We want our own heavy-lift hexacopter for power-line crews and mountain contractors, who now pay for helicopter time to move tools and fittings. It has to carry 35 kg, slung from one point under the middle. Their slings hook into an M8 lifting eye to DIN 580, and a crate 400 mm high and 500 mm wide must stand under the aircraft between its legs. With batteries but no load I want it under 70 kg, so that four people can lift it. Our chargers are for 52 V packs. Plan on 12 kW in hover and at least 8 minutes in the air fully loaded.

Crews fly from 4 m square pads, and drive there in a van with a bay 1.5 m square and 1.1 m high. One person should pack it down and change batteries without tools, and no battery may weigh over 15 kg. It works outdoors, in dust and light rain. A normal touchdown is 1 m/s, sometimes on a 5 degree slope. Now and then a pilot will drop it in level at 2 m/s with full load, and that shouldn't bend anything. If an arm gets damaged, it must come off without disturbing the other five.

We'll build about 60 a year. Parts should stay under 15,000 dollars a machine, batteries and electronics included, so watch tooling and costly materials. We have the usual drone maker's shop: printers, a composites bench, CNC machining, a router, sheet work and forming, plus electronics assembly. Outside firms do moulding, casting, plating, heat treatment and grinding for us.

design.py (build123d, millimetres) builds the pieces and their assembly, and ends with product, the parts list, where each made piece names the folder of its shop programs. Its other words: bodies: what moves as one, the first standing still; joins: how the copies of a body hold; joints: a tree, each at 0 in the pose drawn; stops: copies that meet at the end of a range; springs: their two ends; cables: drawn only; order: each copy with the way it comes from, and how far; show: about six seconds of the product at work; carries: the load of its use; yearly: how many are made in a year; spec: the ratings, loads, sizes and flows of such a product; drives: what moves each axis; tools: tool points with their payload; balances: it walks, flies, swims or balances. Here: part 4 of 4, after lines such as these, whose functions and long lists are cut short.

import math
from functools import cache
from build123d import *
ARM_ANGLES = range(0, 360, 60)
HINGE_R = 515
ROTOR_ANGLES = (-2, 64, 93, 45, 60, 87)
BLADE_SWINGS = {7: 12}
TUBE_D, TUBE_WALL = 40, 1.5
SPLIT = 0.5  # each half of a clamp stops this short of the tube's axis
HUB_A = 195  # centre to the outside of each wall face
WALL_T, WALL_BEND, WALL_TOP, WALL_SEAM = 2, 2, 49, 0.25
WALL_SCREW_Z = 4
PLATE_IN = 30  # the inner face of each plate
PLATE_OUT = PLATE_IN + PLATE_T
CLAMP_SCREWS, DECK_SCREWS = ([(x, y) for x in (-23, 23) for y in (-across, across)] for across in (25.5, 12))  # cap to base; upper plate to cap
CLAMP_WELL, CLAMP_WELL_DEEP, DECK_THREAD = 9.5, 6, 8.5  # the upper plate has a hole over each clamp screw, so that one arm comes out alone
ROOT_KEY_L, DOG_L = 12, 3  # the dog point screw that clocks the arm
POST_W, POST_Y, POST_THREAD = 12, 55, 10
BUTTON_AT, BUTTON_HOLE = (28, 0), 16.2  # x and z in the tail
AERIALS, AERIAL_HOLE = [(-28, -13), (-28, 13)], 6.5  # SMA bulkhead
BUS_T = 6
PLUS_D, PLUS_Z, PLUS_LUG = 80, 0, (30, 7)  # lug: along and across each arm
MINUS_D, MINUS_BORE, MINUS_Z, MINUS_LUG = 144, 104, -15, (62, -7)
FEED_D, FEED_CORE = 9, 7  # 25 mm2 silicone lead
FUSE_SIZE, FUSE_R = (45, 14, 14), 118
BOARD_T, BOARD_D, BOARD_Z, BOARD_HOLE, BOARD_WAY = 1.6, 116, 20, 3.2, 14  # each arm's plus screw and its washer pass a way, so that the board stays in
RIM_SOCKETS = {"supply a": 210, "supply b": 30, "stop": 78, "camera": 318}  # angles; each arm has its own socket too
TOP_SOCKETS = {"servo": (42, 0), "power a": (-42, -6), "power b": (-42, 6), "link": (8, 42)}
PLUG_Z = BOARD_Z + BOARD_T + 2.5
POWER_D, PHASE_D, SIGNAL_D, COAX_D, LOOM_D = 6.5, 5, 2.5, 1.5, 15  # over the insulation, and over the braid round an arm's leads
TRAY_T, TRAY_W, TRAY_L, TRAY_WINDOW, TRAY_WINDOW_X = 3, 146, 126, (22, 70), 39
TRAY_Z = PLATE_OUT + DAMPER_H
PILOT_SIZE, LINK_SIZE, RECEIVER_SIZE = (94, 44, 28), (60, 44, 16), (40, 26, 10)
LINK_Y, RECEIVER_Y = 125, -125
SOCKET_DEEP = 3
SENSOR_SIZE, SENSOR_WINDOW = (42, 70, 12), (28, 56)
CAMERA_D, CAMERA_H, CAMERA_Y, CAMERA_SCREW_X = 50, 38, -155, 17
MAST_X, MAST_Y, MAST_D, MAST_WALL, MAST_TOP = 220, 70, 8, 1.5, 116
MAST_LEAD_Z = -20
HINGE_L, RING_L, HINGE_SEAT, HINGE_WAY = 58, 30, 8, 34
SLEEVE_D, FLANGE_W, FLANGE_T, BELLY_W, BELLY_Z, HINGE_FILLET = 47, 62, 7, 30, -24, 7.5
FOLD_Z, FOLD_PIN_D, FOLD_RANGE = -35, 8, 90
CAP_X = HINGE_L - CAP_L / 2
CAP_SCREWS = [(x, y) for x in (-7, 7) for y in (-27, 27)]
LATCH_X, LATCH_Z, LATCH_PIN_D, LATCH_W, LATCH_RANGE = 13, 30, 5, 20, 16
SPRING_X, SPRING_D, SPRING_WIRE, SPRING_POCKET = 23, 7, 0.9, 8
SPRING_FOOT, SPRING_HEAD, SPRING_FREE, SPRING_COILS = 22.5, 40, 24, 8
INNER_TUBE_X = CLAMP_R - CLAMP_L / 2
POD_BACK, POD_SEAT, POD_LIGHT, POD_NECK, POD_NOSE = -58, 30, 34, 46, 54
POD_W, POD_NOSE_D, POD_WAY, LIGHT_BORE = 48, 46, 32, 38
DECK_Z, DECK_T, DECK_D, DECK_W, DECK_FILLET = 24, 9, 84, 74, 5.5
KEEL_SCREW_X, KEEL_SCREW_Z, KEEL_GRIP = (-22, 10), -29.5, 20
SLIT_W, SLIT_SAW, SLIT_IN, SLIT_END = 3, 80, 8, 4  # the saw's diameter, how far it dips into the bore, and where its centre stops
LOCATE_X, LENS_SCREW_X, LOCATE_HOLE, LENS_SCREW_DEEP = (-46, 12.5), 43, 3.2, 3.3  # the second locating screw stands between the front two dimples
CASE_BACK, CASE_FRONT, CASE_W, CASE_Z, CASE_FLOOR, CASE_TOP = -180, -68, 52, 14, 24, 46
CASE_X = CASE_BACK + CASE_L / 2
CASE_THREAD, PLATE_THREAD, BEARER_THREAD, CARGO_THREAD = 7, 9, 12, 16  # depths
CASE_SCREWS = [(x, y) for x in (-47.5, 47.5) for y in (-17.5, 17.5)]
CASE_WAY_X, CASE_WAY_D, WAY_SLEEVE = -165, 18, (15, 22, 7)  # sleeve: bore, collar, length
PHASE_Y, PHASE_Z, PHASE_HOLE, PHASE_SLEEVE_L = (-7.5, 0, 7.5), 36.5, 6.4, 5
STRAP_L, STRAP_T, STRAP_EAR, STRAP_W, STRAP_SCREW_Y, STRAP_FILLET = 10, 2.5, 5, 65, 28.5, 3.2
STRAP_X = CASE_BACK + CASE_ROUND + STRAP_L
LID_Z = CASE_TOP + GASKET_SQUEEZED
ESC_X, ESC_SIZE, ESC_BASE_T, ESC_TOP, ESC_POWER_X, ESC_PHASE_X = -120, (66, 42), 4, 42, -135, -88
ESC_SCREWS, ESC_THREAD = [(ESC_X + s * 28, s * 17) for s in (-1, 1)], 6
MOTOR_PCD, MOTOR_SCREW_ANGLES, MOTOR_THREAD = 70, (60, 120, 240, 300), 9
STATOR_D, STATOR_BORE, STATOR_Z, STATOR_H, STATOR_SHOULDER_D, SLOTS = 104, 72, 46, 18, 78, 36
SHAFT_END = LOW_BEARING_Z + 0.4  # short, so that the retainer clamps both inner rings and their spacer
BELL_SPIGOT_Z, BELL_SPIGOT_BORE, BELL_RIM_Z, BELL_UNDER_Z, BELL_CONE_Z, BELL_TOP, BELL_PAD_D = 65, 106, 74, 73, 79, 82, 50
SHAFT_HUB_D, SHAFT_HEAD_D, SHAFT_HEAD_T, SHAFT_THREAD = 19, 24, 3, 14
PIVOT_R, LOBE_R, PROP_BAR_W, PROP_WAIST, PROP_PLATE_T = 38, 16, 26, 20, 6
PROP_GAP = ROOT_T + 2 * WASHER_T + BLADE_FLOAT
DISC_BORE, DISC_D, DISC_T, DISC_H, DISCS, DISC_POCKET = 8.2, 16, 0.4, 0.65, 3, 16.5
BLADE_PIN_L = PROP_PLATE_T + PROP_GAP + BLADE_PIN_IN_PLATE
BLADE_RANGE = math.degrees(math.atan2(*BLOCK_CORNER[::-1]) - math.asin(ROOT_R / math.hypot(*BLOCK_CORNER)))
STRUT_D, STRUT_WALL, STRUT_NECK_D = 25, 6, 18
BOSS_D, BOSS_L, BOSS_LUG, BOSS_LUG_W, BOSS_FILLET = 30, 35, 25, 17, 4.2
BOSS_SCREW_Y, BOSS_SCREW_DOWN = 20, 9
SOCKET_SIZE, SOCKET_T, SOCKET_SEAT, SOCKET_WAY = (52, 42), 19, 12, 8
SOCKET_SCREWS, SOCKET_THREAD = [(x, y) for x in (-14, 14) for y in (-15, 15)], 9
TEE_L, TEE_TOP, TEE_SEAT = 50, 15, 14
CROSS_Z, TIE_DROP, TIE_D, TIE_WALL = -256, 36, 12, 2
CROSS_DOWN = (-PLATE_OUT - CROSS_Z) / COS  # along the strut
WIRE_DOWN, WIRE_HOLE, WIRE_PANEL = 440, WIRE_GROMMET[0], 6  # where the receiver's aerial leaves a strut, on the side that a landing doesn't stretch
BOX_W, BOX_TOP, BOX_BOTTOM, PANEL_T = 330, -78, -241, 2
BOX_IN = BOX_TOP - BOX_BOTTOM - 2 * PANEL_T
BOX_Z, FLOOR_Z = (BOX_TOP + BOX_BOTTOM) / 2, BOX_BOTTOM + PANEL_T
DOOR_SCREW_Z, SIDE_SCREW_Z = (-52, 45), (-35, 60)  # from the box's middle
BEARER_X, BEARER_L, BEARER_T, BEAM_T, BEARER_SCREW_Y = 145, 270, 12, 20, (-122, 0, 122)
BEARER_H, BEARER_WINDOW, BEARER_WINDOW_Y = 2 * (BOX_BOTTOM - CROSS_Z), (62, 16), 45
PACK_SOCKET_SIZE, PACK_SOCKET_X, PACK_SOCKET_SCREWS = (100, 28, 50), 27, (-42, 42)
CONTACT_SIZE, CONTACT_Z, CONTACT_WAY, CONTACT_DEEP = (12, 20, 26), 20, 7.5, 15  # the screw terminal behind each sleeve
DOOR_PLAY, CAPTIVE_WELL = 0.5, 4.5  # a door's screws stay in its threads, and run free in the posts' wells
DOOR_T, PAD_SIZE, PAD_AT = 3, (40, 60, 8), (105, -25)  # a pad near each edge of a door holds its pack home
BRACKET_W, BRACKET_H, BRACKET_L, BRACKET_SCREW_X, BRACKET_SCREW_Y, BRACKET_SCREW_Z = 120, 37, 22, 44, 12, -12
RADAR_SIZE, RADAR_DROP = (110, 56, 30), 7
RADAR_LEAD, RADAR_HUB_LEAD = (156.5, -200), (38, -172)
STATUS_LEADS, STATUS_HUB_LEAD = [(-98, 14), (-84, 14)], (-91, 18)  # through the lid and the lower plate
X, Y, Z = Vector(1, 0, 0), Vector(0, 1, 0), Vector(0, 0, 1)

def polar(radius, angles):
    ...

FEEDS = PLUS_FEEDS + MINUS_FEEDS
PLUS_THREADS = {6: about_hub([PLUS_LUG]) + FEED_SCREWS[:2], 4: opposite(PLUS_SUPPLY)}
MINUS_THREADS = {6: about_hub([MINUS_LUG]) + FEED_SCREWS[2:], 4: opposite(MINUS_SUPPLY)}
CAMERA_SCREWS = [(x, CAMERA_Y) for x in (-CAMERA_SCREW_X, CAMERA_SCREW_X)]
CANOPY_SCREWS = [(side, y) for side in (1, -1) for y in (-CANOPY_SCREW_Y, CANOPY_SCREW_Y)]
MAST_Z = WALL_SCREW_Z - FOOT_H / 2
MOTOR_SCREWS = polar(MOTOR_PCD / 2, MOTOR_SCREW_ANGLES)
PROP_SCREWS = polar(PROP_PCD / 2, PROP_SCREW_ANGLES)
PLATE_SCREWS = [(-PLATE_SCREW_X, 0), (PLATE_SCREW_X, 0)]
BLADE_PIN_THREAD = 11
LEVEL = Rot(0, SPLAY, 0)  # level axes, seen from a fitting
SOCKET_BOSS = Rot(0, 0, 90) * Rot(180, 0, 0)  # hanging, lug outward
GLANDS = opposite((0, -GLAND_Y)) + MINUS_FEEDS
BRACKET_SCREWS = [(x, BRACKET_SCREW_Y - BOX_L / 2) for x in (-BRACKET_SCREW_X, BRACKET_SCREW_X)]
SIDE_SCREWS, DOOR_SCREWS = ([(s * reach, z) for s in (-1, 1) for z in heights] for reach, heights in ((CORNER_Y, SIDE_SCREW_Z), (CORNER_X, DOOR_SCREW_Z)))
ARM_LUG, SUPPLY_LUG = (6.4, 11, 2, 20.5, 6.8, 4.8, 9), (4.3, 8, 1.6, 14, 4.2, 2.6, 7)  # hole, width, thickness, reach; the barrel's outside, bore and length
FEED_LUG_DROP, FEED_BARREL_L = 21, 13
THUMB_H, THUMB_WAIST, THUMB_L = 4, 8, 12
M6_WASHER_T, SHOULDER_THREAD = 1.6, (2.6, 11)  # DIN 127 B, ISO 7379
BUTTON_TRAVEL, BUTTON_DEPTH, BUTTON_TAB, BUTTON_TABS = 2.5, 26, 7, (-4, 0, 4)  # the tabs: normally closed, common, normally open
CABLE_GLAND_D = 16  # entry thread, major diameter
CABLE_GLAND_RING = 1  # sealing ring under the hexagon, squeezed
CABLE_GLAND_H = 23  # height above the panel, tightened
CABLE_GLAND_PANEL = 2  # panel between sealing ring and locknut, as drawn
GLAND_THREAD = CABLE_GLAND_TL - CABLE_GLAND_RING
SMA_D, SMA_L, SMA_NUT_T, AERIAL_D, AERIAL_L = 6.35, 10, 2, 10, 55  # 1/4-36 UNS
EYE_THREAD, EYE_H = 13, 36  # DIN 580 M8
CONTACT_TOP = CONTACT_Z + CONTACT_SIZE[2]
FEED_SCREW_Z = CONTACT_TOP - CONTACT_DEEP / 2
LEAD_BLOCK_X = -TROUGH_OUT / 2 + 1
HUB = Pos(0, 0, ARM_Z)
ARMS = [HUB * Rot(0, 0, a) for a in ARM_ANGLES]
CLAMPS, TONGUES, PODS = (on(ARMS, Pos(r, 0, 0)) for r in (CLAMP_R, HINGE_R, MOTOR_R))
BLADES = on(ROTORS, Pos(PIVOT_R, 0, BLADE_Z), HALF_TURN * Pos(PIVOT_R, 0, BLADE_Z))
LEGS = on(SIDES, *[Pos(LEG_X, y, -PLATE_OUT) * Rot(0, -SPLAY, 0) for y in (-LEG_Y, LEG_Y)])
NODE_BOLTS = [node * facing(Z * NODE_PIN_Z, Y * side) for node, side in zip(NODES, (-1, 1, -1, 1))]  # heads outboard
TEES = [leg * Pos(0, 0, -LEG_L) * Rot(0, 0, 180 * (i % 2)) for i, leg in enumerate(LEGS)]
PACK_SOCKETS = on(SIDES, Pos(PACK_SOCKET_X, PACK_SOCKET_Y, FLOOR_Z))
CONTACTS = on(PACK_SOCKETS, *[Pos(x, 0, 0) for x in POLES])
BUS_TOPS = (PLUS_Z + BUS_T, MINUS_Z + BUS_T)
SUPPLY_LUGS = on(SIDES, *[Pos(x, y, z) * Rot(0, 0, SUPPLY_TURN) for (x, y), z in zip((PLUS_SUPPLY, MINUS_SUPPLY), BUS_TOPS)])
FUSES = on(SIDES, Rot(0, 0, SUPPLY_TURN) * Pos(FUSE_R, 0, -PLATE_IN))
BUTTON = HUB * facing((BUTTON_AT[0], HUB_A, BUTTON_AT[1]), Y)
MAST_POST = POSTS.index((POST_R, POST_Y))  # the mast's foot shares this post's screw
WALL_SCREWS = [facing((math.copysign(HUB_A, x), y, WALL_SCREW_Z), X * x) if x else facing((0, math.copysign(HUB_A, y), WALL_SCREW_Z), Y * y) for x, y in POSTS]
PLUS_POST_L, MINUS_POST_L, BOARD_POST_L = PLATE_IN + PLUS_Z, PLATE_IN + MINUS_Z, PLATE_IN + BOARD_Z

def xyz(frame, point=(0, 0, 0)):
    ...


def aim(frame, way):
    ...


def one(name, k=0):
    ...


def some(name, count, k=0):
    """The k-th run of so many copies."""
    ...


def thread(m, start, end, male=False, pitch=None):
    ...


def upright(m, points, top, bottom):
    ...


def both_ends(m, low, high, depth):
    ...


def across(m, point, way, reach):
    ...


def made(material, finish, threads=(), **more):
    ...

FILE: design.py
def unit(name, material, finish, grams, threads=(), **more):
    return {"bought": name, "grams": grams, **made(material, finish, threads, **more)}


AL6061, AL7075, AL5052 = "aluminium 6061-T6", "aluminium 7075-T6", "aluminium 5052-H32"
BLACK, DARK, SLATE, GREY, SILVER = (f"{colour} anodised" for colour in ("#1c1c1e", "#2c2c30", "#55555a", "#7c7b81", "#a9abb0"))
BLADE_GREY, BLACK_PLASTIC = "#a6a8b4 plastic", "black plastic"
CAP_THREADS = upright(4, [(CAP_X + x, y) for x, y in CAP_SCREWS], -SPLIT, -FLANGE_T - 3)
BOSS_THREAD = [(-SLIT_W / 2, BOSS_SCREW_Y, BOSS_L - BOSS_SCREW_DOWN), (-BOSS_LUG_W / 2, BOSS_SCREW_Y, BOSS_L - BOSS_SCREW_DOWN)]

MADE = {
    "Lower plate": made(AL7075, BLACK),
    "Upper plate": made(AL7075, BLACK),
    "Root base": made(AL6061, BLACK, upright(5, CLAMP_SCREWS, PLATE_IN, SPLIT)),
    "Root cap": made(AL6061, BLACK, upright(5, DECK_SCREWS, PLATE_IN, PLATE_IN - DECK_THREAD) + upright(6, [(0, 0)], PLATE_IN, TUBE_D / 2)),
    "Wall post": made(AL6061, BLACK, both_ends(4, -PLATE_IN, PLATE_IN, POST_THREAD) + [across(3, Z * WALL_SCREW_Z, X, POST_W / 2)]),
    "Standoff": made(AL6061, BLACK, both_ends(4, -PLATE_IN, PLATE_IN, POST_THREAD)),
    "Nose wall": made(AL5052, BLACK),
    "Tail wall": made(AL5052, BLACK),
    "Root collar": made(AL6061, SLATE),
    "Canopy": made("ASA", "#dcdce2 plastic"),
    "Plus bus": made("copper", "tin", [hole for m, points in PLUS_THREADS.items() for hole in upright(m, points, BUS_T, 0)]),
    "Minus bus": made("copper", "tin", [hole for m, points in MINUS_THREADS.items() for hole in upright(m, points, BUS_T, 0)]),
    "Hub board": made("FR4", "green"),
    "Tray": made("stainless steel 304", "stainless steel"),
    "Mast foot": made(AL6061, BLACK),
    "Mast": made(AL7075, SILVER),
    "Inner tube": made(AL7075, GREY),
    "Outer tube": made(AL7075, GREY),
    "Hinge fork": made(AL7075, SLATE, CAP_THREADS),
    "Hinge tongue": made(AL7075, SLATE, CAP_THREADS),
    "Hinge cap": made(AL7075, GREY),
    "Latch": made(AL7075, BLACK),
    "Latch spring": made("stainless steel 304", "stainless steel"),
    "Pod housing": made(AL6061, BLACK, [thread(4, (x, -SLIT_W / 2, KEEL_SCREW_Z), (x, -KEEL_GRIP / 2, KEEL_SCREW_Z)) for x in KEEL_SCREW_X]
                        + [thread(3, (x, s * POD_W / 2, 0), (x, s * d / 2, 0)) for x, d in [*[(x, TUBE_D) for x in LOCATE_X], (LENS_SCREW_X, LIGHT_BORE)] for s in (1, -1)]),
    "Light board": made("FR4", "white"),
    "Lens": made("PC", "clear"),
    "Controller case": made(AL6061, BLACK, upright(3, CASE_SCREWS, LID_Z, LID_Z - CASE_THREAD) + upright(3, [(STRAP_X - CASE_X, s * STRAP_SCREW_Y) for s in (-1, 1)], CASE_Z, CASE_FLOOR)
                            + upright(3, [(x - CASE_X, y) for x, y in ESC_SCREWS], CASE_FLOOR, CASE_FLOOR - ESC_THREAD)),
    "Case gasket": made("rubber EPDM", "black rubber"),
    "Case lid": made(AL6061, DARK),
    "Case strap": made(AL6061, BLACK),
    "Motor base": made(AL6061, BLACK, upright(5, MOTOR_SCREWS, DECK_Z, DECK_Z + MOTOR_THREAD)),
    "Motor bell": made(AL7075, SLATE, upright(4, PROP_SCREWS, BELL_TOP, BELL_UNDER_Z)),
    "Motor shaft": made("stainless steel 420", "stainless steel", upright(6, [(0, 0)], SHAFT_END, SHAFT_END + SHAFT_THREAD)),
    "Bearing spacer": made("stainless steel 303", "stainless steel"),
    "Retainer": made("stainless steel 303", "stainless steel"),
    "Propeller hub": made(AL7075, SLATE, upright(4, PLATE_SCREWS, PROP_PLATE_T + PROP_GAP, PROP_PLATE_T + PROP_GAP - PLATE_THREAD)),
    "Propeller plate": made(AL7075, GREY),
    "Blade pin": made("alloy steel 42CrMo4", "nickel", upright(5, [(0, 0)], BLADE_PIN_L, BLADE_PIN_L - BLADE_PIN_THREAD)),
    "Blade washer": made("acetal (POM)", "white plastic"),
    "Leg socket": made(AL6061, BLACK, [thread(4, xyz(LEVEL, (x, y, 0)), xyz(LEVEL, (x, y, -SOCKET_THREAD))) for x, y in SOCKET_SCREWS]
                       + [thread(4, *[xyz(Pos(0, 0, -SOCKET_T) * SOCKET_BOSS, p) for p in BOSS_THREAD])]),
    "Skid tee": made(AL6061, BLACK, [thread(4, *[xyz(Pos(0, 0, TEE_TOP), p) for p in BOSS_THREAD])]),
    "Leg node": made(AL6061, BLACK),
    "Strut": made(AL7075, DARK),
    "Skid": made(AL7075, DARK),
    "Cross tube": made(AL7075, DARK),
    "Tie rod": made(AL7075, DARK),
    "Skid sleeve": made("foam", "#2a2a2e foam"),
    "Bearer": made(AL6061, BLACK, upright(4, [(0, y) for y in BEARER_SCREW_Y], BEARER_H / 2, BEARER_H / 2 - BEARER_THREAD)),
    "Cargo beam": made(AL6061, BLACK, upright(8, [(0, 0)], -BEARER_H / 2, CARGO_THREAD - BEARER_H / 2)),
    "Box floor": made(AL5052, BLACK),
    "Box lid": made(AL5052, BLACK),
    "Box side": made(AL5052, BLACK),
    "Box door": made(AL7075, BLACK, upright(3, DOOR_SCREWS, DOOR_T, 0)),
    "Box post": made(AL6061, BLACK, both_ends(4, -BOX_IN / 2, BOX_IN / 2, POST_THREAD) + [across(3, Z * z, X, POST_W / 2) for z in SIDE_SCREW_Z]
                     + [thread(3, (0, CAPTIVE_WELL - POST_W / 2, z), (0, POST_W / 2, z)) for z in DOOR_SCREW_Z]),

    "Pack guide": made("acetal (POM)", BLACK_PLASTIC),
    "Door pad": made("foam", "#2a2a2e foam"),
    "Radar bracket": made(AL5052, BLACK),
}

# Screws in tapped metal get threadlocker, except at the lens, the doors and the terminals; it is not listed as a join
SCREWS = {
    "ISO4762 M3x14": ["Strap screw"], "ISO4762 M4x14": ["Cap screw", "Propeller screw"], "ISO4762 M4x16": ["Socket clamp screw", "Tee clamp screw"],
    "ISO4762 M4x20": ["Pod clamp screw"], "ISO4762 M4x25": ["Guide screw"], "ISO4762 M4x40": ["Node screw"], "ISO4762 M5x16": ["Motor screw"], "ISO4762 M5x35": ["Root cap screw"],
    "ISO7380 M3x8": ["Wall screw", "Canopy screw", "Board screw", "Camera screw", "Pod locating screw", "Lens screw", "Side screw", "Bracket screw", "Radar screw"],
    "ISO7380 M3x10": ["Controller screw"], "ISO7380 M3x12": ["Mast screw"], "ISO7380 M4x6": ["Supply screw"], "ISO7380 M4x8": ["Insulator screw"],
    "ISO7380 M4x10": ["Lower plate screw", "Upper plate screw", "Socket screw", "Box screw", "Pack socket screw", "Bus screw"],
    "ISO7380 M5x10": ["Deck screw"], "ISO7380 M5x16": ["Root base screw"], "ISO7380 M6x10": ["Terminal screw"], "ISO4026 M6x8": ["Feed screw"],
    "ISO10642 M3x10": ["Lid screw"], "ISO10642 M4x14": ["Propeller plate screw"], "ISO10642 M5x12": ["Blade screw"], "ISO10642 M6x16": ["Retainer screw"],
    "ISO2338 3x8": ["Stator key"], "ISO2338 3x12": ["Case dowel"], "ISO2338 4x6": ["Hinge dowel"], "ISO2338 4x30": ["Node pin", "Tee pin"],
    "ISO10511 M4": ["Node nut"], "ISO7040 M6": ["Fold nut"], "CLINCH M3": ["Canopy nut", "Mast nut", "Bracket nut"],
}
MOTOR_SET = "frameless brushless outrunner motor 104 x 18, 36 slots, 42 magnets, 95 rpm/V, 52 V, 5.5 kW, 15 N m peak"
BEARING = "deep groove ball bearing 6002-2RS C3, 15 x 32 x 9"
BLADE_SET = "folding propeller blades 38.5 x 16 in, root 14 with 8 mm bush, 3500 rpm, clockwise and anticlockwise in balanced pairs"
SWITCH, AERIAL = "panel push button 16 mm, latching, flush, sealed, gold changeover contact, 36 V 2 A", "stub aerial 2.4 GHz with SMA bulkhead and nut"
PACK = "lithium battery pack 14S 52 V 30 Ah, 350 A peak, with handle, own output switch with precharge, CAN status, protection, fuse and thermistor"
SOCKET, GLAND = "battery socket, two shrouded female poles with screw terminals and four status contacts, 60 V 350 A", "cable gland M16 x 1.5, cable 4.5 to 10 mm, nylon, IP68"
BOUGHT = {
    **{name: {"bought": size, "finish": "stainless steel"} for size, names in SCREWS.items() for name in names},
    "Bearing outer ring": unit(BEARING, "bearing steel 100Cr6", "steel", 21),
    "Bearing inner ring": unit(BEARING, "bearing steel 100Cr6", "steel", 9),
    "Bearing spring": unit("wave spring washer for bearing 6002, 31.6 x 26.4 x 0.4, 50 N", "spring steel", "blackened steel", 0.74, flexible=True),
    **{name: unit(BLADE_SET, "carbon-filled nylon PA66-CF30", BLADE_GREY, 169) for name in ("Clockwise blade", "Anticlockwise blade")},
    "Blade bush": unit(BLADE_SET, "phosphor bronze", "bronze", 7.7),
    "Blade spring": unit("disc spring DIN 2093 C, 16 x 8.2 x 0.4, 154 N, 0.9 high when free", "stainless spring steel 301", "stainless steel", 0.47, flexible=True),
    "Root locating screw": unit("socket set screw M6 x 12 with dog point, ISO 4028, A2", "stainless steel 304", "stainless steel", 1.9, [thread(6, Z * 0, Z * (DOG_L - ROOT_KEY_L), True)]),
    "Lens O-ring": {"bought": "ORING 35x1.5"},
    **{name: unit("hardened dowel pin 5 m6 x 30, stainless C1, ISO 8734", "hardened stainless steel 420", "stainless steel", 4.6) for name in ("Catch pin", "Latch pin", "Tie pin")},
    "Fold pin": unit("shoulder screw 8 x 30, M6, ISO 7379, 12.9", "alloy steel 12.9", "blackened steel", 19, [thread(6, Z * -SHOULDER_THREAD[0], Z * -SHOULDER_THREAD[1], True)]),
    "Fold bush": unit("wrapped composite bush 8 x 10 x 8", "steel with sintered bronze and ptfe", "tin", 1.6),
    "Friction washer": unit("friction washer 10.1 x 18 x 1.5, phenolic cotton laminate", "phenolic laminate", "#4a3626 plastic", 0.35),
    "Fold shim": unit("shim ring 8 x 14 x 1, stainless, DIN 988", "stainless steel 304", "stainless steel", 0.8),
    "Fold washer": unit("conical spring washer DIN 6796 M6, 6.4 x 14 x 1.5, 2 high when free, zinc flake coated", "spring steel", "zinc steel", 1.4),
    "Door screw": unit("captive knurled thumb screw M3 x 12, waisted, head 12 x 4", "stainless steel 303", "stainless steel", 4, [thread(3, Z * -THUMB_WAIST, Z * -THUMB_L, True)]),
    "Cargo eye": unit("eye bolt DIN580 M8, 140 kg, stainless A2", "stainless steel 304", "stainless steel", 47, [thread(8, Z * -EYE_THREAD, Z * 0, True)]),
    "Skid plug": unit("ribbed rubber end plug for tube dia. 22 x 3, head 28", "rubber EPDM", "black rubber", 5),
    "Canopy seal": unit("self-adhesive EPDM foam tape 9 x 2", "foam", "black rubber", 4),
    "Seal spacer": unit("self-adhesive nylon washer 3.2 x 6 x 0.8", "PA6", BLACK_PLASTIC, 0.03),
    # The phase leads slide in their sleeves; putty that stays soft closes the way sleeve round its leads, and is not drawn
    "Way sleeve": unit("rubber cable sleeve with collar, hole 18, bore 15, 7 long", "silicone", "black rubber", 0.9, flexible=True),
    "Phase sleeve": unit("rubber cable sleeve 5 x 6.4, 5 long", "silicone", "black rubber", 0.08, flexible=True),
    "Hub grommet": unit("snap-in rubber cable bushing, hole 20, bore 15, 3 mm panel", "rubber", "black rubber", 2.2, flexible=True),
    "Feed gland": unit(GLAND, "PA6", BLACK_PLASTIC, 3.3, [thread(CABLE_GLAND_D, Z * CABLE_GLAND_RING, Z * -GLAND_THREAD, True, 1.5)]),
    "Gland seal": unit(GLAND, "rubber", "black rubber", 1),
    "Gland dome nut": unit(GLAND, "PA6", BLACK_PLASTIC, 2.1),
    "Gland nut": unit(GLAND, "PA6", BLACK_PLASTIC, 1.3, [thread(CABLE_GLAND_D, Z * -CABLE_GLAND_PANEL, Z * -GLAND_THREAD, pitch=1.5)]),
    "Plate grommet": unit("snap-in rubber cable bushing, hole 12, bore 8, 3 mm panel", "rubber", "black rubber", 1, flexible=True),
    "Wall grommet": unit("snap-in rubber cable bushing, hole 12, bore 8, 2 mm panel", "rubber", "black rubber", 1, flexible=True),
    "Lead grommet": unit("snap-in rubber cable bushing, hole 8, bore 3, 2 mm panel", "rubber", "black rubber", 0.5, flexible=True),
    "Strut grommet": unit("snap-in rubber cable bushing, hole 5, bore 2, 6 mm panel", "rubber", "black rubber", 0.2, flexible=True),
    "Damper rubber": unit("hollow snap-in damper ball 15 x 15, holes 8, 3 mm panels, 0.9 N/mm", "silicone", "#3a6ea5 rubber", 1.5, flexible=True),
    "Plus insulator": unit("insulating spacer M4 x 30, polyamide with brass threads", "PA6", BLACK_PLASTIC, 4, both_ends(4, 0, PLUS_POST_L, 6)),
    "Minus insulator": unit("insulating spacer M4 x 15, polyamide with brass threads", "PA6", BLACK_PLASTIC, 3, both_ends(4, 0, MINUS_POST_L, 6)),
    "Board pillar": unit("insulating spacer M3 x 50, female-female, 5.5 across flats, polyamide", "PA6", BLACK_PLASTIC, 1.4, both_ends(3, 0, BOARD_POST_L, 8)),
    "Ring terminal": unit("bare ring terminal 10 mm2, M6", "copper, tinned", "tin", 3.6),
    "Feed lug": unit("tubular cable lug 25 mm2, M6, narrow palm, bent 90 degrees", "copper, tinned", "tin", 7.5),
    "Supply lug": unit("bare ring terminal 2.5 mm2, M4", "copper, tinned", "tin", 1.2),
    "Supply fuse": unit("in-line fuse holder with ceramic fuse 6.3 x 32, 10 A, 250 V DC, breaking 10 kA", "PA6", BLACK_PLASTIC, 12),
    "Terminal washer": unit("spring lock washer M6, DIN 127 B, 6.1 x 11.8 x 1.6", "zinc steel", "zinc steel", 0.9),
    "Stator core": unit(MOTOR_SET, "laminated silicon steel", "steel", 400),
    "Stator windings": unit(MOTOR_SET, "copper, varnished", "copper", 290),
    "Magnet ring": unit(MOTOR_SET, "steel ring with neodymium magnets", "#1c1c1e paint", 275),
    "Speed controller": unit("potted field-oriented speed controller 80 V, 120 A, 150 A peak, with voltage limit on braking, screw terminals, fuse and thermistor", "aluminium and FR4", "#20304a plastic", 110),
    "Battery pack": unit(PACK, "lithium cells in a polycarbonate case", "#3a3c42 plastic", 11000),
    "Pack pin": unit(PACK, "copper, gold plated", "gold", 13),
    "Pack socket": unit(SOCKET, "PA6", "#d8a020 plastic", 100, upright(4, [(x, 0) for x in PACK_SOCKET_SCREWS], 0, 10)),
    "Pack contact": unit(SOCKET, "copper, gold plated", "gold", 55, [thread(6, (0, -CONTACT_SIZE[1] / 2, FEED_SCREW_Z), (0, -CONTACT_WAY / 2, FEED_SCREW_Z))]),
    "Current sensor": unit("Hall current sensor 700 A, 5 V, open window", "PA6", "#20508a plastic", 45),
    "Flight controller": unit("flight controller 5 V 3 W, two inertial units, barometer, two supply inputs with voltage sensing, two CAN ports for the packs", "aluminium", "#c8581e paint", 90),
    "Data link": unit("telemetry and video link 2.4 GHz, 12 V 6 W", "aluminium", "#50535a paint", 75),
    "Receiver": unit("radio receiver 868 MHz, 5 V", "ABS", BLACK_PLASTIC, 12),
    "Satellite antenna": unit("satellite receiver with compass, 5 V", "ASA", "white plastic", 60),
    "Camera": unit("dome camera 12 V 2 W", "ABS", BLACK_PLASTIC, 60, upright(3, [(x, 0) for x, _ in CAMERA_SCREWS], 0, -7)),
    "Radar altimeter": unit("radar altimeter 24 GHz, 5 V 2 W", "ABS", BLACK_PLASTIC, 130, [thread(3, (x, 0, BRACKET_SCREW_Z + RADAR_DROP), (x, 8, BRACKET_SCREW_Z + RADAR_DROP)) for x, _ in BRACKET_SCREWS]),
    "Stop switch": unit(SWITCH, "stainless steel 304", "stainless steel", 13.7, [thread(16, Z * 0, Z * -15, True)]),
    "Stop button": unit(SWITCH, "stainless steel 304", "red paint", 2.3),
    "Switch nut": unit(SWITCH, "nickel brass", "nickel", 2.4, [thread(16, Z * -WALL_T, Z * (-WALL_T - 3))]),
    "Aerial": unit(AERIAL, "TPE", BLACK_PLASTIC, 9, [thread(SMA_D, Z * 0, Z * -SMA_L, True)]),
    "Aerial nut": unit(AERIAL, "brass", "brass", 0.5, [thread(SMA_D, Z * 0, Z * SMA_NUT_T)]),
}

# Copies of each piece that one arm and one rotor carry
ON_ARM = {"Hinge tongue": 1, "Fold bush": 2, "Friction washer": 2, "Latch pin": 1, "Latch spring": 1, "Outer tube": 1, "Pod housing": 1, "Pod clamp screw": 2, "Pod locating screw": 4, "Light board": 1, "Lens": 1,
          "Lens O-ring": 1, "Lens screw": 2, "Controller case": 1, "Case dowel": 2, "Case strap": 1, "Strap screw": 2, "Way sleeve": 1, "Phase sleeve": 3, "Speed controller": 1, "Controller screw": 2,
          "Case gasket": 1, "Case lid": 1, "Lid screw": 4, "Motor base": 1, "Motor screw": 4, "Bearing outer ring": 2, "Bearing spring": 1, "Stator key": 1, "Stator core": 1, "Stator windings": 1}
ON_ROTOR = {"Motor bell": 1, "Magnet ring": 1, "Motor shaft": 1, "Bearing inner ring": 2, "Bearing spacer": 1, "Retainer": 1, "Retainer screw": 1, "Propeller hub": 1, "Propeller screw": 4, "Blade pin": 2,
            "Blade washer": 4, "Blade spring": 2 * DISCS, "Propeller plate": 1, "Propeller plate screw": 2, "Blade screw": 2}
SIX = range(len(ARMS))
SENSE = [1 if k % 2 else -1 for k in SIX]  # anticlockwise seen from above, or clockwise
ACROSS = [(a + 90 - turn + 90) % 180 - 90 for a, turn in zip(ARM_ANGLES, ROTOR_ANGLES)]  # turns a propeller square to its arm
UPWARD, DOWNWARD = [0, 0, 1], [0, 0, -1]


def blades_of(k):
    return some("Anticlockwise blade" if k % 2 else "Clockwise blade", 2, k // 2)


def arm_bodies(k):
    carried = [[copy for name, count in table.items() for copy in some(name, count, k)] for table in (ON_ARM, ON_ROTOR)]
    outer_cap = [one("Hinge cap", 2 * k + 1), one("Hinge dowel", 2 * k + 1), *some("Cap screw", 4, 2 * k + 1)]
    return {f"arm {k + 1}": carried[0] + outer_cap, f"latch {k + 1}": [one("Latch", k)], f"rotor {k + 1}": carried[1],
            **{f"blade {k + 1}{end}": [blade, bush] for end, blade, bush in zip("ab", blades_of(k), some("Blade bush", 2, k))}}


def blade_ends(i):
    return [round(s * BLADE_RANGE - BLADE_SWINGS.get(i, 0), 1) for s in (-1, 1)]


def arm_joints(k):
    n, side = k + 1, aim(ARMS[k], Y)
    return [
        {"name": f"fold {n}", "type": "hinge", "on": "frame", "moves": f"arm {n}", "at": xyz(TONGUES[k], Z * FOLD_Z), "axis": side, "range": [0, FOLD_RANGE],
         "after": {f"latch {n}": LATCH_RANGE, f"rotor {n}": ACROSS[k]}, "holds_by": [one("Latch", k), one("Catch pin", k)]},
        {"name": f"latch {n}", "type": "hinge", "on": f"arm {n}", "moves": f"latch {n}", "at": xyz(TONGUES[k], (LATCH_X, 0, LATCH_Z)), "axis": side, "range": [0, LATCH_RANGE]},
        {"name": f"rotor {n}", "type": "hinge", "on": f"arm {n}", "moves": f"rotor {n}", "at": xyz(PODS[k], Z * STATOR_Z), "axis": UPWARD},
        # Disc springs under the top plate press the washers on the blade's root
        *[{"name": f"blade {n}{end}", "type": "hinge", "on": f"rotor {n}", "moves": f"blade {n}{end}", "at": xyz(BLADES[2 * k + i]), "axis": UPWARD,
           "range": blade_ends(2 * k + i), "holds_by": [one("Blade washer", 4 * k + 2 * i + 1), blades_of(k)[i]]} for i, end in enumerate("ab")],
    ]


def arm_stops(k):
    n, halves = k + 1, [one("Hinge tongue", k), one("Hinge fork", k)]
    return [{"joint": f"fold {n}", "at": 0, "between": halves}, {"joint": f"fold {n}", "at": FOLD_RANGE, "between": halves},
            {"joint": f"latch {n}", "at": 0, "between": [one("Latch", k), halves[0]]}, {"joint": f"latch {n}", "at": LATCH_RANGE, "between": [one("Latch", k), halves[0]]},
            *[{"joint": f"blade {n}{end}", "at": angle, "between": [blades_of(k)[i], one("Propeller hub", k)]} for i, end in enumerate("ab") for angle in blade_ends(2 * k + i)]]


def joined(how, name, others):
    return [[name, other, how] for other in others]


def arm_joins(k):
    def pair(a, b, how):
        return [one(a, k), one(b, k), how]
    caps = some("Hinge cap", 2, k)
    return [pair("Inner tube", "Root cap", "clamp"), pair("Root collar", "Inner tube", "glue"),
            [one("Inner tube", k), caps[0], "clamp"], [one("Outer tube", k), caps[1], "clamp"], *[[dowel, one(half, k), "press"] for dowel, half in zip(some("Hinge dowel", 2, k), ("Hinge fork", "Hinge tongue"))],
            pair("Catch pin", "Hinge fork", "press"), pair("Latch pin", "Hinge tongue", "press"), *joined("press", one("Hinge tongue", k), some("Fold bush", 2, k)),
            *joined("glue", one("Hinge tongue", k), some("Friction washer", 2, k)),
            pair("Outer tube", "Pod housing", "clamp"), *joined("press", one("Pod housing", k), some("Case dowel", 2, k)), pair("Outer tube", "Case strap", "clamp"),
            *joined("glue", one("Controller case", k), [one("Way sleeve", k), *some("Phase sleeve", 3, k)]),
            *joined("glue", one("Motor base", k), [one("Stator core", k), one("Bearing outer ring", 2 * k + 1)]), pair("Stator key", "Motor base", "press"),
            pair("Magnet ring", "Motor bell", "glue"), pair("Motor shaft", "Motor bell", "press"), *joined("press", one("Motor shaft", k), some("Bearing inner ring", 2, k)),
            *joined("press", one("Propeller hub", k), some("Blade pin", 2, k))]


LEG_RAIL = (0, 1, 1, 0)  # the cross tube and tie rod that each leg takes


def leg_joins(i):
    strut_copy, node, tee = one("Strut", i), one("Leg node", i), one("Skid tee", i)
    return [[strut_copy, one("Leg socket", i), "clamp"], [strut_copy, tee, "clamp"], *joined("glue", node, [one("Cross tube", LEG_RAIL[i]), one("Tie rod", LEG_RAIL[i])]),
            *joined("press", node, [one("Node pin", i), one("Tie pin", i)]), [tee, one("Tee pin", i), "press"], [tee, one("Skid", i // 2), "glue"],
            [one("Skid sleeve", i), one("Skid", i // 2), "glue"], [one("Skid plug", i), one("Skid", i // 2), "press"]]


JOINS = [
    *[join for k in SIX for join in arm_joins(k)], *[join for i in range(len(LEGS)) for join in leg_joins(i)],
    *[[bar, rail, "glue"] for bar in ("Cargo beam-1", *some("Bearer", 2)) for rail in some("Cross tube", 2)],
    *joined("press", "Nose wall-1", ["Canopy nut-1", "Canopy nut-3"]), *joined("press", "Tail wall-1", ["Canopy nut-2", "Canopy nut-4", "Mast nut-1"]),
    *joined("press", "Radar bracket-1", some("Bracket nut", 2)), *joined("glue", "Canopy seal-1", ["Nose wall-1", "Tail wall-1"]),
    *[[one("Seal spacer", i), "Tail wall-1" if y > 0 else "Nose wall-1", "glue"] for i, (_, y) in enumerate(CANOPY_SCREWS)],
    # These modules sit on double-sided tape and peel off again
    *joined("glue", "Lower plate-1", ["Current sensor-1", *some("Supply fuse", 2)]), ["Flight controller-1", "Tray-1", "glue"], *joined("glue", "Upper plate-1", ["Data link-1", "Receiver-1"]),
    *joined("glue", "Mast-1", ["Mast foot-1", "Satellite antenna-1"]), *[[one("Door pad", i), one("Box door", i // 2), "glue"] for i in range(4)],
    *joined("snap", "Lower plate-1", some("Hub grommet", 4) + some("Plate grommet", 2)), *[[plate, damper, "snap"] for plate in ("Upper plate-1", "Tray-1") for damper in some("Damper rubber", 4)],
    ["Box floor-1", "Lead grommet-1", "snap"], *joined("snap", "Box lid-1", some("Lead grommet", 4)[1:]), ["Tail wall-1", "Wall grommet-1", "snap"], ["Strut-1", "Strut grommet-1", "snap"],
]


# ---------------------------------------------------------------- Order of assembly
def put(copies, way=None, travel=30):
    copies = [copies] if isinstance(copies, str) else list(copies)
    return {"put": copies, "from": list(way), "travel": travel} if way else {"put": copies}


def group(name, *steps):
    return {"group": name, "steps": list(steps)}


def arm_groups(k):
    n, (out, back, left, right) = k + 1, (aim(ARMS[k], way) for way in (X, -X, Y, -Y))

    def a(name, count=1):
        return some(name, count, k)

    def bearing(i):
        return [one("Bearing outer ring", 2 * k + i), one("Bearing inner ring", 2 * k + i)]

    def both_sides(name, count=2):
        return [put(a(name, count)[i::2], way, 15) for i, way in enumerate((left, right))]
    return [
        group(f"bell {n}", put(a("Motor bell")), put(a("Motor shaft"), UPWARD, 60), put(a("Magnet ring"), DOWNWARD, 45)),
        group(f"motor {n}", put(a("Motor base")), put(a("Stator key"), out, 10), put(bearing(1), DOWNWARD, 45), put(a("Stator core") + a("Stator windings"), UPWARD, 40), put(f"@bell {n}", UPWARD, 45),
              put(a("Bearing spacer"), DOWNWARD, 35), put(bearing(0), DOWNWARD, 20), put(a("Retainer"), DOWNWARD, 10), put(a("Retainer screw"), DOWNWARD, 20),
              put(a("Bearing spring"), DOWNWARD, 10)),
        group(f"lens {n}", put(a("Lens")), put(a("Lens O-ring"), back, 20), put(a("Light board"), back, 10)),
        group(f"pod {n}", put(a("Pod housing")), put(a("Case dowel", 2), back, 10), put(f"@motor {n}", UPWARD, 15), put(a("Motor screw", 4), DOWNWARD, 20)),
        group(f"arm {n}", put(a("Hinge tongue")), *both_sides("Fold bush"), *both_sides("Friction washer"), put(a("Hinge fork"), back, 25),
              put(a("Fold shim"), left, 10), put(a("Fold pin"), left, 45), put(a("Fold washer"), right, 15),
              put(a("Fold nut"), right, 15), put(a("Inner tube"), back, 55), put(a("Outer tube"), out, 55), put(a("Hinge dowel", 2), DOWNWARD, 10), put(a("Hinge cap", 2), UPWARD, 40),
              put(a("Cap screw", 8), UPWARD, 20), put(a("Latch spring"), UPWARD, 20), put(a("Latch"), UPWARD, 25), put(a("Latch pin") + a("Catch pin"), left, 35),
              put(a("Root collar"), back, 80), put(f"@pod {n}", out, 95), *both_sides("Pod locating screw", 4), put(a("Pod clamp screw", 2), left, 25),
              put(f"@lens {n}", out, 30), *both_sides("Lens screw"),
              {"put": a("Controller case"), "path": [[8 * v for v in back], [0, 0, 30]]}, put(a("Case strap"), DOWNWARD, 40), put(a("Strap screw", 2), DOWNWARD, 20),
              put(a("Way sleeve"), UPWARD, 35), put(a("Phase sleeve", 3), back, 8), put(a("Speed controller"), UPWARD, 30), put(a("Controller screw", 2), UPWARD, 25),
              put(a("Case gasket"), UPWARD, 10), put(a("Case lid"), UPWARD, 10), put(a("Lid screw", 4), UPWARD, 20)),
        put(f"@arm {n}", out, 75), put(a("Root cap"), UPWARD, 55), put(a("Root locating screw"), UPWARD, 15), put(a("Root cap screw", 4), UPWARD, 45),
    ]


def propeller_steps(k):
    washers, discs = some("Blade washer", 4, k), some("Blade spring", 2 * DISCS, k)
    return [group(f"propeller {k + 1}", put(one("Propeller hub", k)), put(some("Blade pin", 2, k), DOWNWARD, 30), put(washers[::2], UPWARD, 25),
                  *[put(pair, UPWARD, 25) for pair in zip(blades_of(k), some("Blade bush", 2, k))],
                  put(washers[1::2], UPWARD, 10), *[put(discs[i::DISCS], UPWARD, 10) for i in range(DISCS)], put(one("Propeller plate", k), UPWARD, 10),
                  put(some("Propeller plate screw", 2, k) + some("Blade screw", 2, k), UPWARD, 20)),
            put(f"@propeller {k + 1}", UPWARD, 15)]


def leg_steps(i):
    """One side's struts, skid and sockets."""
    up, down, out, fore, aft = (aim(LEGS[2 * i], way) for way in (Z, -Z, X, -Y, Y))
    tees, sleeves, plugs = (some(name, 2, i) for name in ("Skid tee", "Skid sleeve", "Skid plug"))
    return [put(some("Strut", 2, i), down, 300),
            *[put(one(name, j), aim(NODE_BOLTS[j], way), 45) for j in (2 * i, 2 * i + 1) for name, way in (("Node screw", Z), ("Node nut", -Z))],
            group(f"skid {i + 1}", put(one("Skid", i)), put(tees[0], fore, 320), put(tees[1], aft, 320), put(some("Tee pin", 2, i), out, 35),
                  put(sleeves[0], fore, 235), put(sleeves[1], aft, 235), put(plugs[0], fore, 20), put(plugs[1], aft, 20)),
            put(f"@skid {i + 1}", down, 45), *[put(one("Tee clamp screw", 2 * i + j), aim(TEES[2 * i + j], X), 20) for j in (0, 1)],
            put(some("Leg socket", 2, i), up, 50), put(some("Socket clamp screw", 2, i), aim(LEGS[2 * i] * SOCKET_BOSS, X), 20)]


RIGHT, LEFT, FORE, AFT = [1, 0, 0], [-1, 0, 0], [0, -1, 0], [0, 1, 0]
ORDER = [
    put("Cargo beam-1"), put(some("Cross tube", 2), RIGHT, 270), put("Bearer-1", RIGHT, 110), put("Bearer-2", LEFT, 110), put("Cargo eye-1", DOWNWARD, 20),
    put(some("Leg node", 2), RIGHT, 30), put(some("Tie rod", 2), LEFT, 30), put(some("Leg node", 2, 1), LEFT, 30), put(some("Node pin", 4) + some("Tie pin", 4), AFT, 35),
    group("box floor", put("Box floor-1"), put("Lead grommet-1", UPWARD, 10), put(some("Box post", 4) + some("Pack socket", 2) + some("Pack contact", 4), UPWARD, 10),
          put(some("Box screw", 4) + some("Pack socket screw", 4), DOWNWARD, 15),
          group("radar", put("Radar bracket-1"), put(some("Bracket nut", 2), DOWNWARD, 5), put("Radar altimeter-1", AFT, 30), put(some("Radar screw", 2), FORE, 12)),
          put("@radar", DOWNWARD, 10), put(some("Bracket screw", 2), UPWARD, 12)),
    put("@box floor", UPWARD, 50), put(some("Pack guide", 2), UPWARD, 170), put(some("Guide screw", 6), UPWARD, 30),
    put("Box side-1", RIGHT, 10), put("Box side-2", LEFT, 10), put(some("Side screw", 4), RIGHT, 12), put(some("Side screw", 4, 1), LEFT, 12),
    group("box lid", put("Box lid-1"), put([*some("Feed gland", 4), *some("Gland seal", 4), *some("Gland dome nut", 4), *some("Lead grommet", 4)[1:]], UPWARD, 10), put(some("Gland nut", 4), DOWNWARD, 10)),
    put("@box lid", UPWARD, 10), put(some("Box screw", 4, 1), UPWARD, 15),
    *leg_steps(0), *leg_steps(1), put("Strut grommet-1", aim(LEGS[0], Y), 10),
    group("hub floor", put("Lower plate-1"), put(some("Hub grommet", 4) + some("Plate grommet", 2), UPWARD, 10),
          put([*some("Root base", 6), *some("Wall post", 6), *some("Standoff", 4), *some("Plus insulator", 2), *some("Minus insulator", 4), *some("Board pillar", 4)], UPWARD, 10),
          put(["Current sensor-1", *some("Supply fuse", 2)], UPWARD, 10),
          put([*some("Root base screw", 24), *some("Lower plate screw", 10), *some("Insulator screw", 6), *some("Board screw", 4), "Camera-1"], DOWNWARD, 20),
          put(some("Camera screw", 2), UPWARD, 12), put(["Minus bus-1", "Plus bus-1"], UPWARD, 50), put(some("Bus screw", 6), UPWARD, 12)),
    put("@hub floor", UPWARD, 45), put(some("Socket screw", 16), UPWARD, 15),
    group("nose wall", put("Nose wall-1"), put("Canopy nut-1", LEFT, 5), put("Canopy nut-3", RIGHT, 5)),
    group("tail wall", put("Tail wall-1"), put(["Canopy nut-2", "Mast nut-1"], LEFT, 5), put("Canopy nut-4", RIGHT, 5), put("Wall grommet-1", RIGHT, 10),
          put(["Stop switch-1", "Stop button-1", *some("Aerial", 2)], AFT, 40), put(["Switch nut-1", *some("Aerial nut", 2)], FORE, 35)),
    put("@nose wall", FORE, 200), put("@tail wall", AFT, 200),
    *[put(one("Wall screw", i), aim(place, Z), 12) for i, place in enumerate(WALL_SCREWS[:MAST_POST] + WALL_SCREWS[MAST_POST + 1:])],
    *[step for k in SIX for step in arm_groups(k)],
    put(some("Ring terminal", 12) + some("Feed lug", 4) + some("Supply lug", 4), UPWARD, 40),
    put(some("Terminal washer", 16), UPWARD, 12), put(some("Terminal screw", 16) + some("Supply screw", 4), UPWARD, 15),
    put(some("Feed screw", 2), FORE, 15), put(some("Feed screw", 2, 1), AFT, 15),
    put("Hub board-1", UPWARD, 30), put(some("Board screw", 4, 1), UPWARD, 12),
    group("deck", put("Upper plate-1"), put([*some("Damper rubber", 4), "Data link-1", "Receiver-1"], UPWARD, 10)),
    put("@deck", UPWARD, 30), put(some("Deck screw", 24) + some("Upper plate screw", 10), UPWARD, 15),
    put("Tray-1", UPWARD, 15), put("Flight controller-1", UPWARD, 10),
    put("Mast foot-1", RIGHT, 10), put(some("Mast screw", 2), RIGHT, 15), {"put": ["Canopy seal-1"], "in_place": "wound"},
    put(some("Seal spacer", 2), RIGHT, 5), put(some("Seal spacer", 2, 1), LEFT, 5),
    put("Canopy-1", UPWARD, 50), put(some("Canopy screw", 2), RIGHT, 12), put(some("Canopy screw", 2, 1), LEFT, 12), put("Mast-1", UPWARD, 20), put("Satellite antenna-1", UPWARD, 15),
    *[step for k in SIX for step in propeller_steps(k)], put(some("Propeller screw", 24), UPWARD, 30),
    *[step for i, way in enumerate((FORE, AFT)) for step in (
        put([one("Battery pack", i), *some("Pack pin", 2, i)], way, 200), group(f"door {i + 1}", put(one("Box door", i)), put(some("Door pad", 2, i), [-v for v in way], 10)),
        put(f"@door {i + 1}", way, 30), put(some("Door screw", 4, i), way, 15))],
]


# ---------------------------------------------------------------- Cables
def run(body, frame, *points):
    """Points of a cable, each with the way that it runs there."""
    return [[body, xyz(frame, point), aim(frame, way)] for point, way in points]


def cable(d, colour, *runs):
    return {"d": d, "finish": f"{colour} rubber", "through": [point for part in runs for point in part]}


SLACK_X, SLACK_R, SLACK_PITCH, SLACK_TURNS = 620, 12.5, 116, 3  # in the outer tube
LOOM_ENDS = (INNER_TUBE_X - 10, HINGE_R + HINGE_L + 10)  # a braided sleeve bundles the leads past the tube's mouth and across the hinge


def arm_cables(k):
    arm = f"arm {k + 1}"

    def bundled(y, z):
        return run("frame", ARMS[k], ((LOOM_ENDS[0], y, z), X), ((HINGE_R - HINGE_L, y, z), X)) + run(arm, ARMS[k], ((LOOM_ENDS[1], y, z), X))

    def along(start, in_loom, y, z):
        """From the hub down the inner tube, across the hinge, and in loose turns that give the fold its slack."""
        quarters = [90 * i + math.degrees(math.atan2(z, y)) for i in range(1, 4 * SLACK_TURNS)]
        turns = [((SLACK_X + SLACK_PITCH * i / 4, u, v), (SLACK_PITCH / math.tau, -v, u)) for i, (u, v) in enumerate(polar(SLACK_R, quarters))]
        return run("frame", ARMS[k], start) + bundled(*in_loom) + run(arm, ARMS[k], *turns)

    def into_case(y, z, x, rise, end):
        return run(arm, PODS[k], ((x - 30, y, z), X), ((x, y, CASE_FLOOR - 3), (1, 0, rise)), ((ESC_POWER_X, *end), X))
    feeds = [cable(POWER_D, colour, along(((lug[0] + ARM_LUG[3], lug[1], z + ARM_LUG[4] / 2), X), (s * 3.3, -1.5), s * 3.4, -7), into_case(s * 3.4, -7, CASE_WAY_X + 1, 5, (s * 4, 37)))
             for colour, s, lug, z in zip(("red", "black"), (1, -1), (PLUS_LUG, MINUS_LUG), BUS_TOPS)]
    return [*feeds, cable(LOOM_D, "black", bundled(0, 0)), cable(SIGNAL_D, "white", along(((BOARD_D / 2, 1.3, PLUG_Z), X), (1.3, 3.5), 0, 5), into_case(0, 5, CASE_WAY_X - 5, 10, (11, 39))),
            cable(SIGNAL_D, "grey", along(((BOARD_D / 2, -1.3, PLUG_Z), X), (-1.3, 3.5), -11, 3), run(arm, PODS[k], ((CASE_WAY_X - 30, -11, 3), X), ((POD_BACK, -11, 3), X), ((0, 0, 0), X), ((POD_LIGHT, 0, 0), X))),
            *[cable(PHASE_D, colour, run(arm, PODS[k], ((ESC_PHASE_X, y, PHASE_Z), X), ((LEAD_BLOCK_X, y, PHASE_Z), X))) for y, colour in zip(PHASE_Y, ("blue", "yellow", "orange"))]]


def hub_cable(d, colour, *points):
    return cable(d, colour, run("frame", HUB, *points))


def pilot_plug(side, y):
    return (side * (PILOT_SIZE[1] / 2 - SOCKET_DEEP), y, TRAY_Z + TRAY_T + PILOT_SIZE[2] / 2), X * -side


def link_plug(x):
    return (x, LINK_Y - LINK_SIZE[1] / 2 + SOCKET_DEEP, PLATE_OUT + LINK_SIZE[2] / 2), Y


def receiver_plug(x):
    return (x, RECEIVER_Y + RECEIVER_SIZE[1] / 2 - SOCKET_DEEP, PLATE_OUT + RECEIVER_SIZE[2] / 2), Y


def top_plug(name):
    return (*TOP_SOCKETS[name], BOARD_Z + BOARD_T), Z


def rim_plug(name, aside=0):
    place = Rot(0, 0, RIM_SOCKETS[name])
    return xyz(place, (BOARD_D / 2, aside, PLUG_Z)), aim(place, -X)


def supply_cables(i, name):
    """One of the hub board's two supplies: plus through its fuse, and minus."""
    inlet, reach, middle = HUB * Rot(0, 0, RIM_SOCKETS[name]), FUSE_SIZE[0] / 2, FUSE_SIZE[2] / 2
    plus, minus = (run("frame", lug, ((SUPPLY_LUG[3], 0, SUPPLY_LUG[4] / 2), X)) for lug in SUPPLY_LUGS[2 * i:2 * i + 2])
    return [cable(SIGNAL_D, "red", plus, run("frame", FUSES[i], ((-reach - 16, 0, 22), (1, 0, -2)), ((-reach, 0, middle), X))),
            cable(SIGNAL_D, "red", run("frame", FUSES[i], ((reach, 0, middle), X), ((reach + 12, 0, 24), Z), ((0, -4, 48), (-6, -1, 1))), run("frame", inlet, ((BOARD_D / 2, 2.5, PLUG_Z), -X))),
            cable(SIGNAL_D, "black", minus, run("frame", inlet, ((94, -10, (BUS_TOPS[1] + PLUG_Z) / 2), Z), ((BOARD_D / 2, -2.5, PLUG_Z), -X)))]


def status_cable(i):
    """From a pack's socket, between the feeds and up through lid and plates, to its own port of the flight controller."""
    (x, y), aside = STATUS_LEADS[i], (-2, 2)[i]
    hub_x, hub_y = STATUS_HUB_LEAD[0] + aside, STATUS_HUB_LEAD[1]
    plug_y = (0, 28)[i]
    return cable(SIGNAL_D, "blue", run("frame", PACK_SOCKETS[i], ((0, 0, PACK_SOCKET_SIZE[2] - SOCKET_DEEP), Z), ((0, 0, PACK_SOCKET_SIZE[2] + 10), Z)),
                 run("frame", HUB, (((8, -40)[i], aside, BOX_Z + 20), (-1, 0, 0.5)), ((-66, aside, BOX_Z + 35 + 10 * i), (-1, 0, 0.5)), ((x, y, BOX_TOP - 10), Z), ((x, y, BOX_TOP + 4), Z),
                     ((hub_x, hub_y, -PLATE_OUT - 5), Z), ((hub_x, hub_y, -PLATE_IN + 4), Z), ((hub_x, y, PLATE_OUT), Z), ((-66, plug_y, 64), X), pilot_plug(-1, plug_y)))


HUB_CABLES = [
    *[cable(FEED_D, ("red", "black")[i // 2], run("frame", contact, ((0, 0, CONTACT_TOP), Z), ((0, 0, CONTACT_TOP + 10), Z)),
            run("frame", HUB, ((*gland, BOX_TOP - GLAND_THREAD), Z), ((*gland, BOX_TOP + CABLE_GLAND_H), Z), ((*feed, BUS_TOPS[i // 2] - FEED_LUG_DROP), Z)))
      for i, (contact, gland, feed) in enumerate(zip(CONTACTS[::2] + CONTACTS[1::2], GLANDS, FEEDS))],
    *supply_cables(0, "supply a"), *supply_cables(1, "supply b"), status_cable(0), status_cable(1),
    *[hub_cable(d, colour, top_plug(name), ((*TOP_SOCKETS[name], TRAY_Z + TRAY_T), Z), pilot_plug(side, y))
      for name, d, colour, side, y in (("servo", 3.5, "white", 1, 0), ("power a", SIGNAL_D, "red", -1, -14), ("power b", SIGNAL_D, "red", -1, 14))],
    hub_cable(SIGNAL_D, "red", top_plug("link"), ((6, 57, 41), Y), link_plug(0)),
    hub_cable(SIGNAL_D, "grey", ((-1, CAMERA_Y, -PLATE_OUT), Z), ((-1, CAMERA_Y, -PLATE_IN + 5), Z), ((10, -105, 18), (1, 2, 0)), ((58, -62, PLUG_Z), (0, 1, 0)), rim_plug("camera")),
    hub_cable(COAX_D, "yellow", ((1.5, CAMERA_Y, -PLATE_OUT), Z), ((1.5, CAMERA_Y, -PLATE_IN + 5), Z), ((36, -110, 14), (2, 2, 1)), ((60, -76, PLATE_OUT), (1, 3, 2)),
              ((72, -50, 38), Y), ((72, 50, 38), Y), ((40, 76, 40), -X), link_plug(20)),

    *[hub_cable(COAX_D, "red", ((BUTTON_AT[0] + x, HUB_A - BUTTON_DEPTH - BUTTON_TAB, BUTTON_AT[1]), -Y), ((17 + x / 2, 85, PLUG_Z), -Y), rim_plug("stop", -x * 3 / 8)) for x in BUTTON_TABS],
    *[hub_cable(COAX_D, "black", ((x, HUB_A - SMA_L, z), -Y), ((-22, 125, 18), -Y), ((-42, 84, PLATE_OUT), (0, -1, 4)), ((end - 8, 82, 43), (2, 1, 0)), link_plug(end))
      for (x, z), end in zip(AERIALS, (-20, -10))],
    hub_cable(SIGNAL_D, "grey", (link_plug(10)[0], -Y), ((28, 70, 60), (1, -2, 1)), ((38, 42, 65), -Y), pilot_plug(1, 28)),
    hub_cable(SIGNAL_D, "grey", receiver_plug(0), ((26, -72, 60), (1, 2, 1)), ((38, -42, 65), Y), pilot_plug(1, -28)),
    hub_cable(SIGNAL_D, "black", ((MAST_X, MAST_Y, MAST_TOP), -Z), ((MAST_X, MAST_Y, MAST_Z - 2), -Z), ((HUB_A + 4, MAST_Y, MAST_LEAD_Z), -X), ((170, MAST_Y, MAST_LEAD_Z), -X),
              ((85, 82, 8), (-3, 0, 1)), ((55, 84, PLATE_OUT), (0, -1, 4)), ((48, 55, 64), -Y), ((44, 30, 65), -Y), pilot_plug(1, 14)),
    hub_cable(SIGNAL_D, "grey", ((-SENSOR_SIZE[0] / 2, -18, -24), -X), ((-75, -18, -24), -X), ((-98, -14, 5), Z), ((-96, -10, PLATE_OUT), Z), ((-60, -26, 65), X), pilot_plug(-1, -28)),
    hub_cable(SIGNAL_D, "black", ((RADAR_SIZE[0] / 2, RADAR_LEAD[1], BOX_BOTTOM - 14), X), ((RADAR_LEAD[0] - 14, RADAR_LEAD[1], BOX_BOTTOM - 14), X), ((*RADAR_LEAD, BOX_BOTTOM), Z),
              ((*RADAR_LEAD, BOX_TOP), Z), ((95, -187, -58), (-4, 1, 0)), ((*RADAR_HUB_LEAD, -PLATE_OUT - 2), Z), ((*RADAR_HUB_LEAD, -PLATE_IN + 4), Z), ((25, -118, 8), Y),
              ((44, -88, PLATE_OUT), (0, 1, 4)), ((48, -55, 64), Y), ((44, -30, 65), Y), pilot_plug(1, -14)),
    cable(COAX_D, "white", run("frame", HUB, receiver_plug(10), ((38, -88, 42), X), ((54, -82, PLATE_IN), (1, 0, -2)), ((120, -78, 5), (3, -1, -1))),
          run("frame", LEGS[0], ((0, 0, 8), -Z), ((0, 0, -SOCKET_SEAT), -Z), ((-4, 0, -CROSS_DOWN + 60), -Z), ((-4, 0, -CROSS_DOWN - 20), -Z), ((0, -4, 6 - WIRE_DOWN), -Z),
              ((0, 2, -WIRE_DOWN), Y), ((0, 3 + STRUT_D / 2, -WIRE_DOWN), Y), ((-38, 26, -WIRE_DOWN - 25), (-0.6, 0, -1)), ((-62, 26, -WIRE_DOWN - 105), (-0.2, 0, -1)))),
]

FOLDED = [(-88, 88) if (ROTOR_ANGLES[k] + ACROSS[k] - ARM_ANGLES[k]) % 360 > 180 else (88, -88) for k in SIX]  # lays both blades back along the arm

product = {
    "name": "Heavy-lift hexacopter",
    "yearly": 60,
    "pieces": {**{name: {"folder": name.lower().replace(" ", "_"), **entry} for name, entry in MADE.items()}, **BOUGHT},
    "bodies": {"frame": ["Lower plate-1"], **{name: copies for k in SIX for name, copies in arm_bodies(k).items()}, "stop button": ["Stop button-1"]},
    "joins": JOINS,
    "joints": [*[joint for k in SIX for joint in arm_joints(k)],
               {"name": "stop", "type": "slide", "on": "frame", "moves": "stop button", "at": xyz(BUTTON), "axis": FORE, "range": [0, BUTTON_TRAVEL]}],
    "stops": [stop for k in SIX for stop in arm_stops(k)],
    "springs": [{"copy": one("Latch spring", k), "from": [f"arm {k + 1}", xyz(TONGUES[k], (SPRING_X, 0, SPRING_FOOT))], "to": [f"latch {k + 1}", xyz(TONGUES[k], (SPRING_X, 0, SPRING_HEAD))]} for k in SIX],
    "drives": [{"joint": f"rotor {k + 1}", "by": [one("Stator core", k), one("Magnet ring", k)], "rated": 7.5, "peak": 15, "speed": 3500 * 6, "brake": False} for k in SIX],
    "tools": [{"on": "Cargo eye-1", "at": xyz(HUB, Z * (CROSS_Z - BEARER_H / 2 - EYE_H / 2)), "payload_kg": 35}],
    "balances": True,
    #   The plus feeds pass the current sensor. The airframe has no contactor. Each pack has its own switch, which is off until the pack is seated and its button pressed;
    #   it precharges the bus, and doesn't join one that the other pack holds more than 0.5 V away. Switching the packs off, or pulling them, takes the voltage off.
    #   Each pack reports state, voltage and current on its blue lead. The flight controller arms only with both on; if one drops out, it keeps under 350 A and lands.
    #   Each rotor: a 10 mm2 pair from the bus plates to its speed controller (120 A, 150 A peak; it stops braking at 62 V), three phase leads to its stator. No encoder, brake or fan.
    #   The hub board: two supplies, A and B, each with a 10 A fuse beside the bus, its own plug, a filter and a 60 V suppressor. Five converters for 100 V, each with a 1.5 A fuse.
    # 12 V, 1 A, once from each supply: three tip lights (grey lead in each arm), each behind a 0.5 A fuse; 0.6 A in all.
    # 12 V, 1 A, from supply A: the camera behind a 0.5 A fuse and the data link behind 0.75 A; 0.7 A in all. The yellow coax takes the camera's video to the link.
    # 5 V, 2 A, once from each supply, by way of a 12 V rail of its own: the flight controller's two inputs.
    #   Each of these leads also carries the bus voltage, divided by 22, for the low-battery warning and landing.
    #   The flight controller feeds receiver, satellite antenna, radar altimeter and current sensor through their leads.
    # Throttle: flight controller, servo lead, a resistor on the hub board, white lead in each arm; a line that is not driven is pulled low.
    # Stop: the button opens a loop; that, a pulled plug or a broken lead clamps all six lines low, and the speed controllers cut their motors.
    #   The flight controller reads both sides of the changeover contact and arms only if they differ, which finds a shorted lead. It lifts the clamp only in flight,
    #   so that no fault of the button or its leads drops the aircraft. While the rotors turn, the stop is the kill switch on the radio.
    "cables": [*[lead for k in SIX for lead in arm_cables(k)], *HUB_CABLES],
    "order": ORDER,
    "show": [
        {"light": True, "seconds": 0.4},
        {"move": {f"rotor {k + 1}": SENSE[k] * 1440 + ACROSS[k] for k in SIX}, "seconds": 3.2, "steady": True},
        {"move": {**{f"blade {k + 1}{end}": FOLDED[k][i] - BLADE_SWINGS.get(2 * k + i, 0) for k in SIX for i, end in enumerate("ab")}, **{f"latch {k + 1}": LATCH_RANGE for k in SIX}}, "seconds": 1},
        {"move": {f"fold {k + 1}": FOLD_RANGE for k in SIX}, "seconds": 1.6},
    ],
    "carries": [{"on": ["Cargo eye-1"], "newtons": 350}],
    "spec": {"grams": 55000, "volts": 52, "watts": 12000},
}
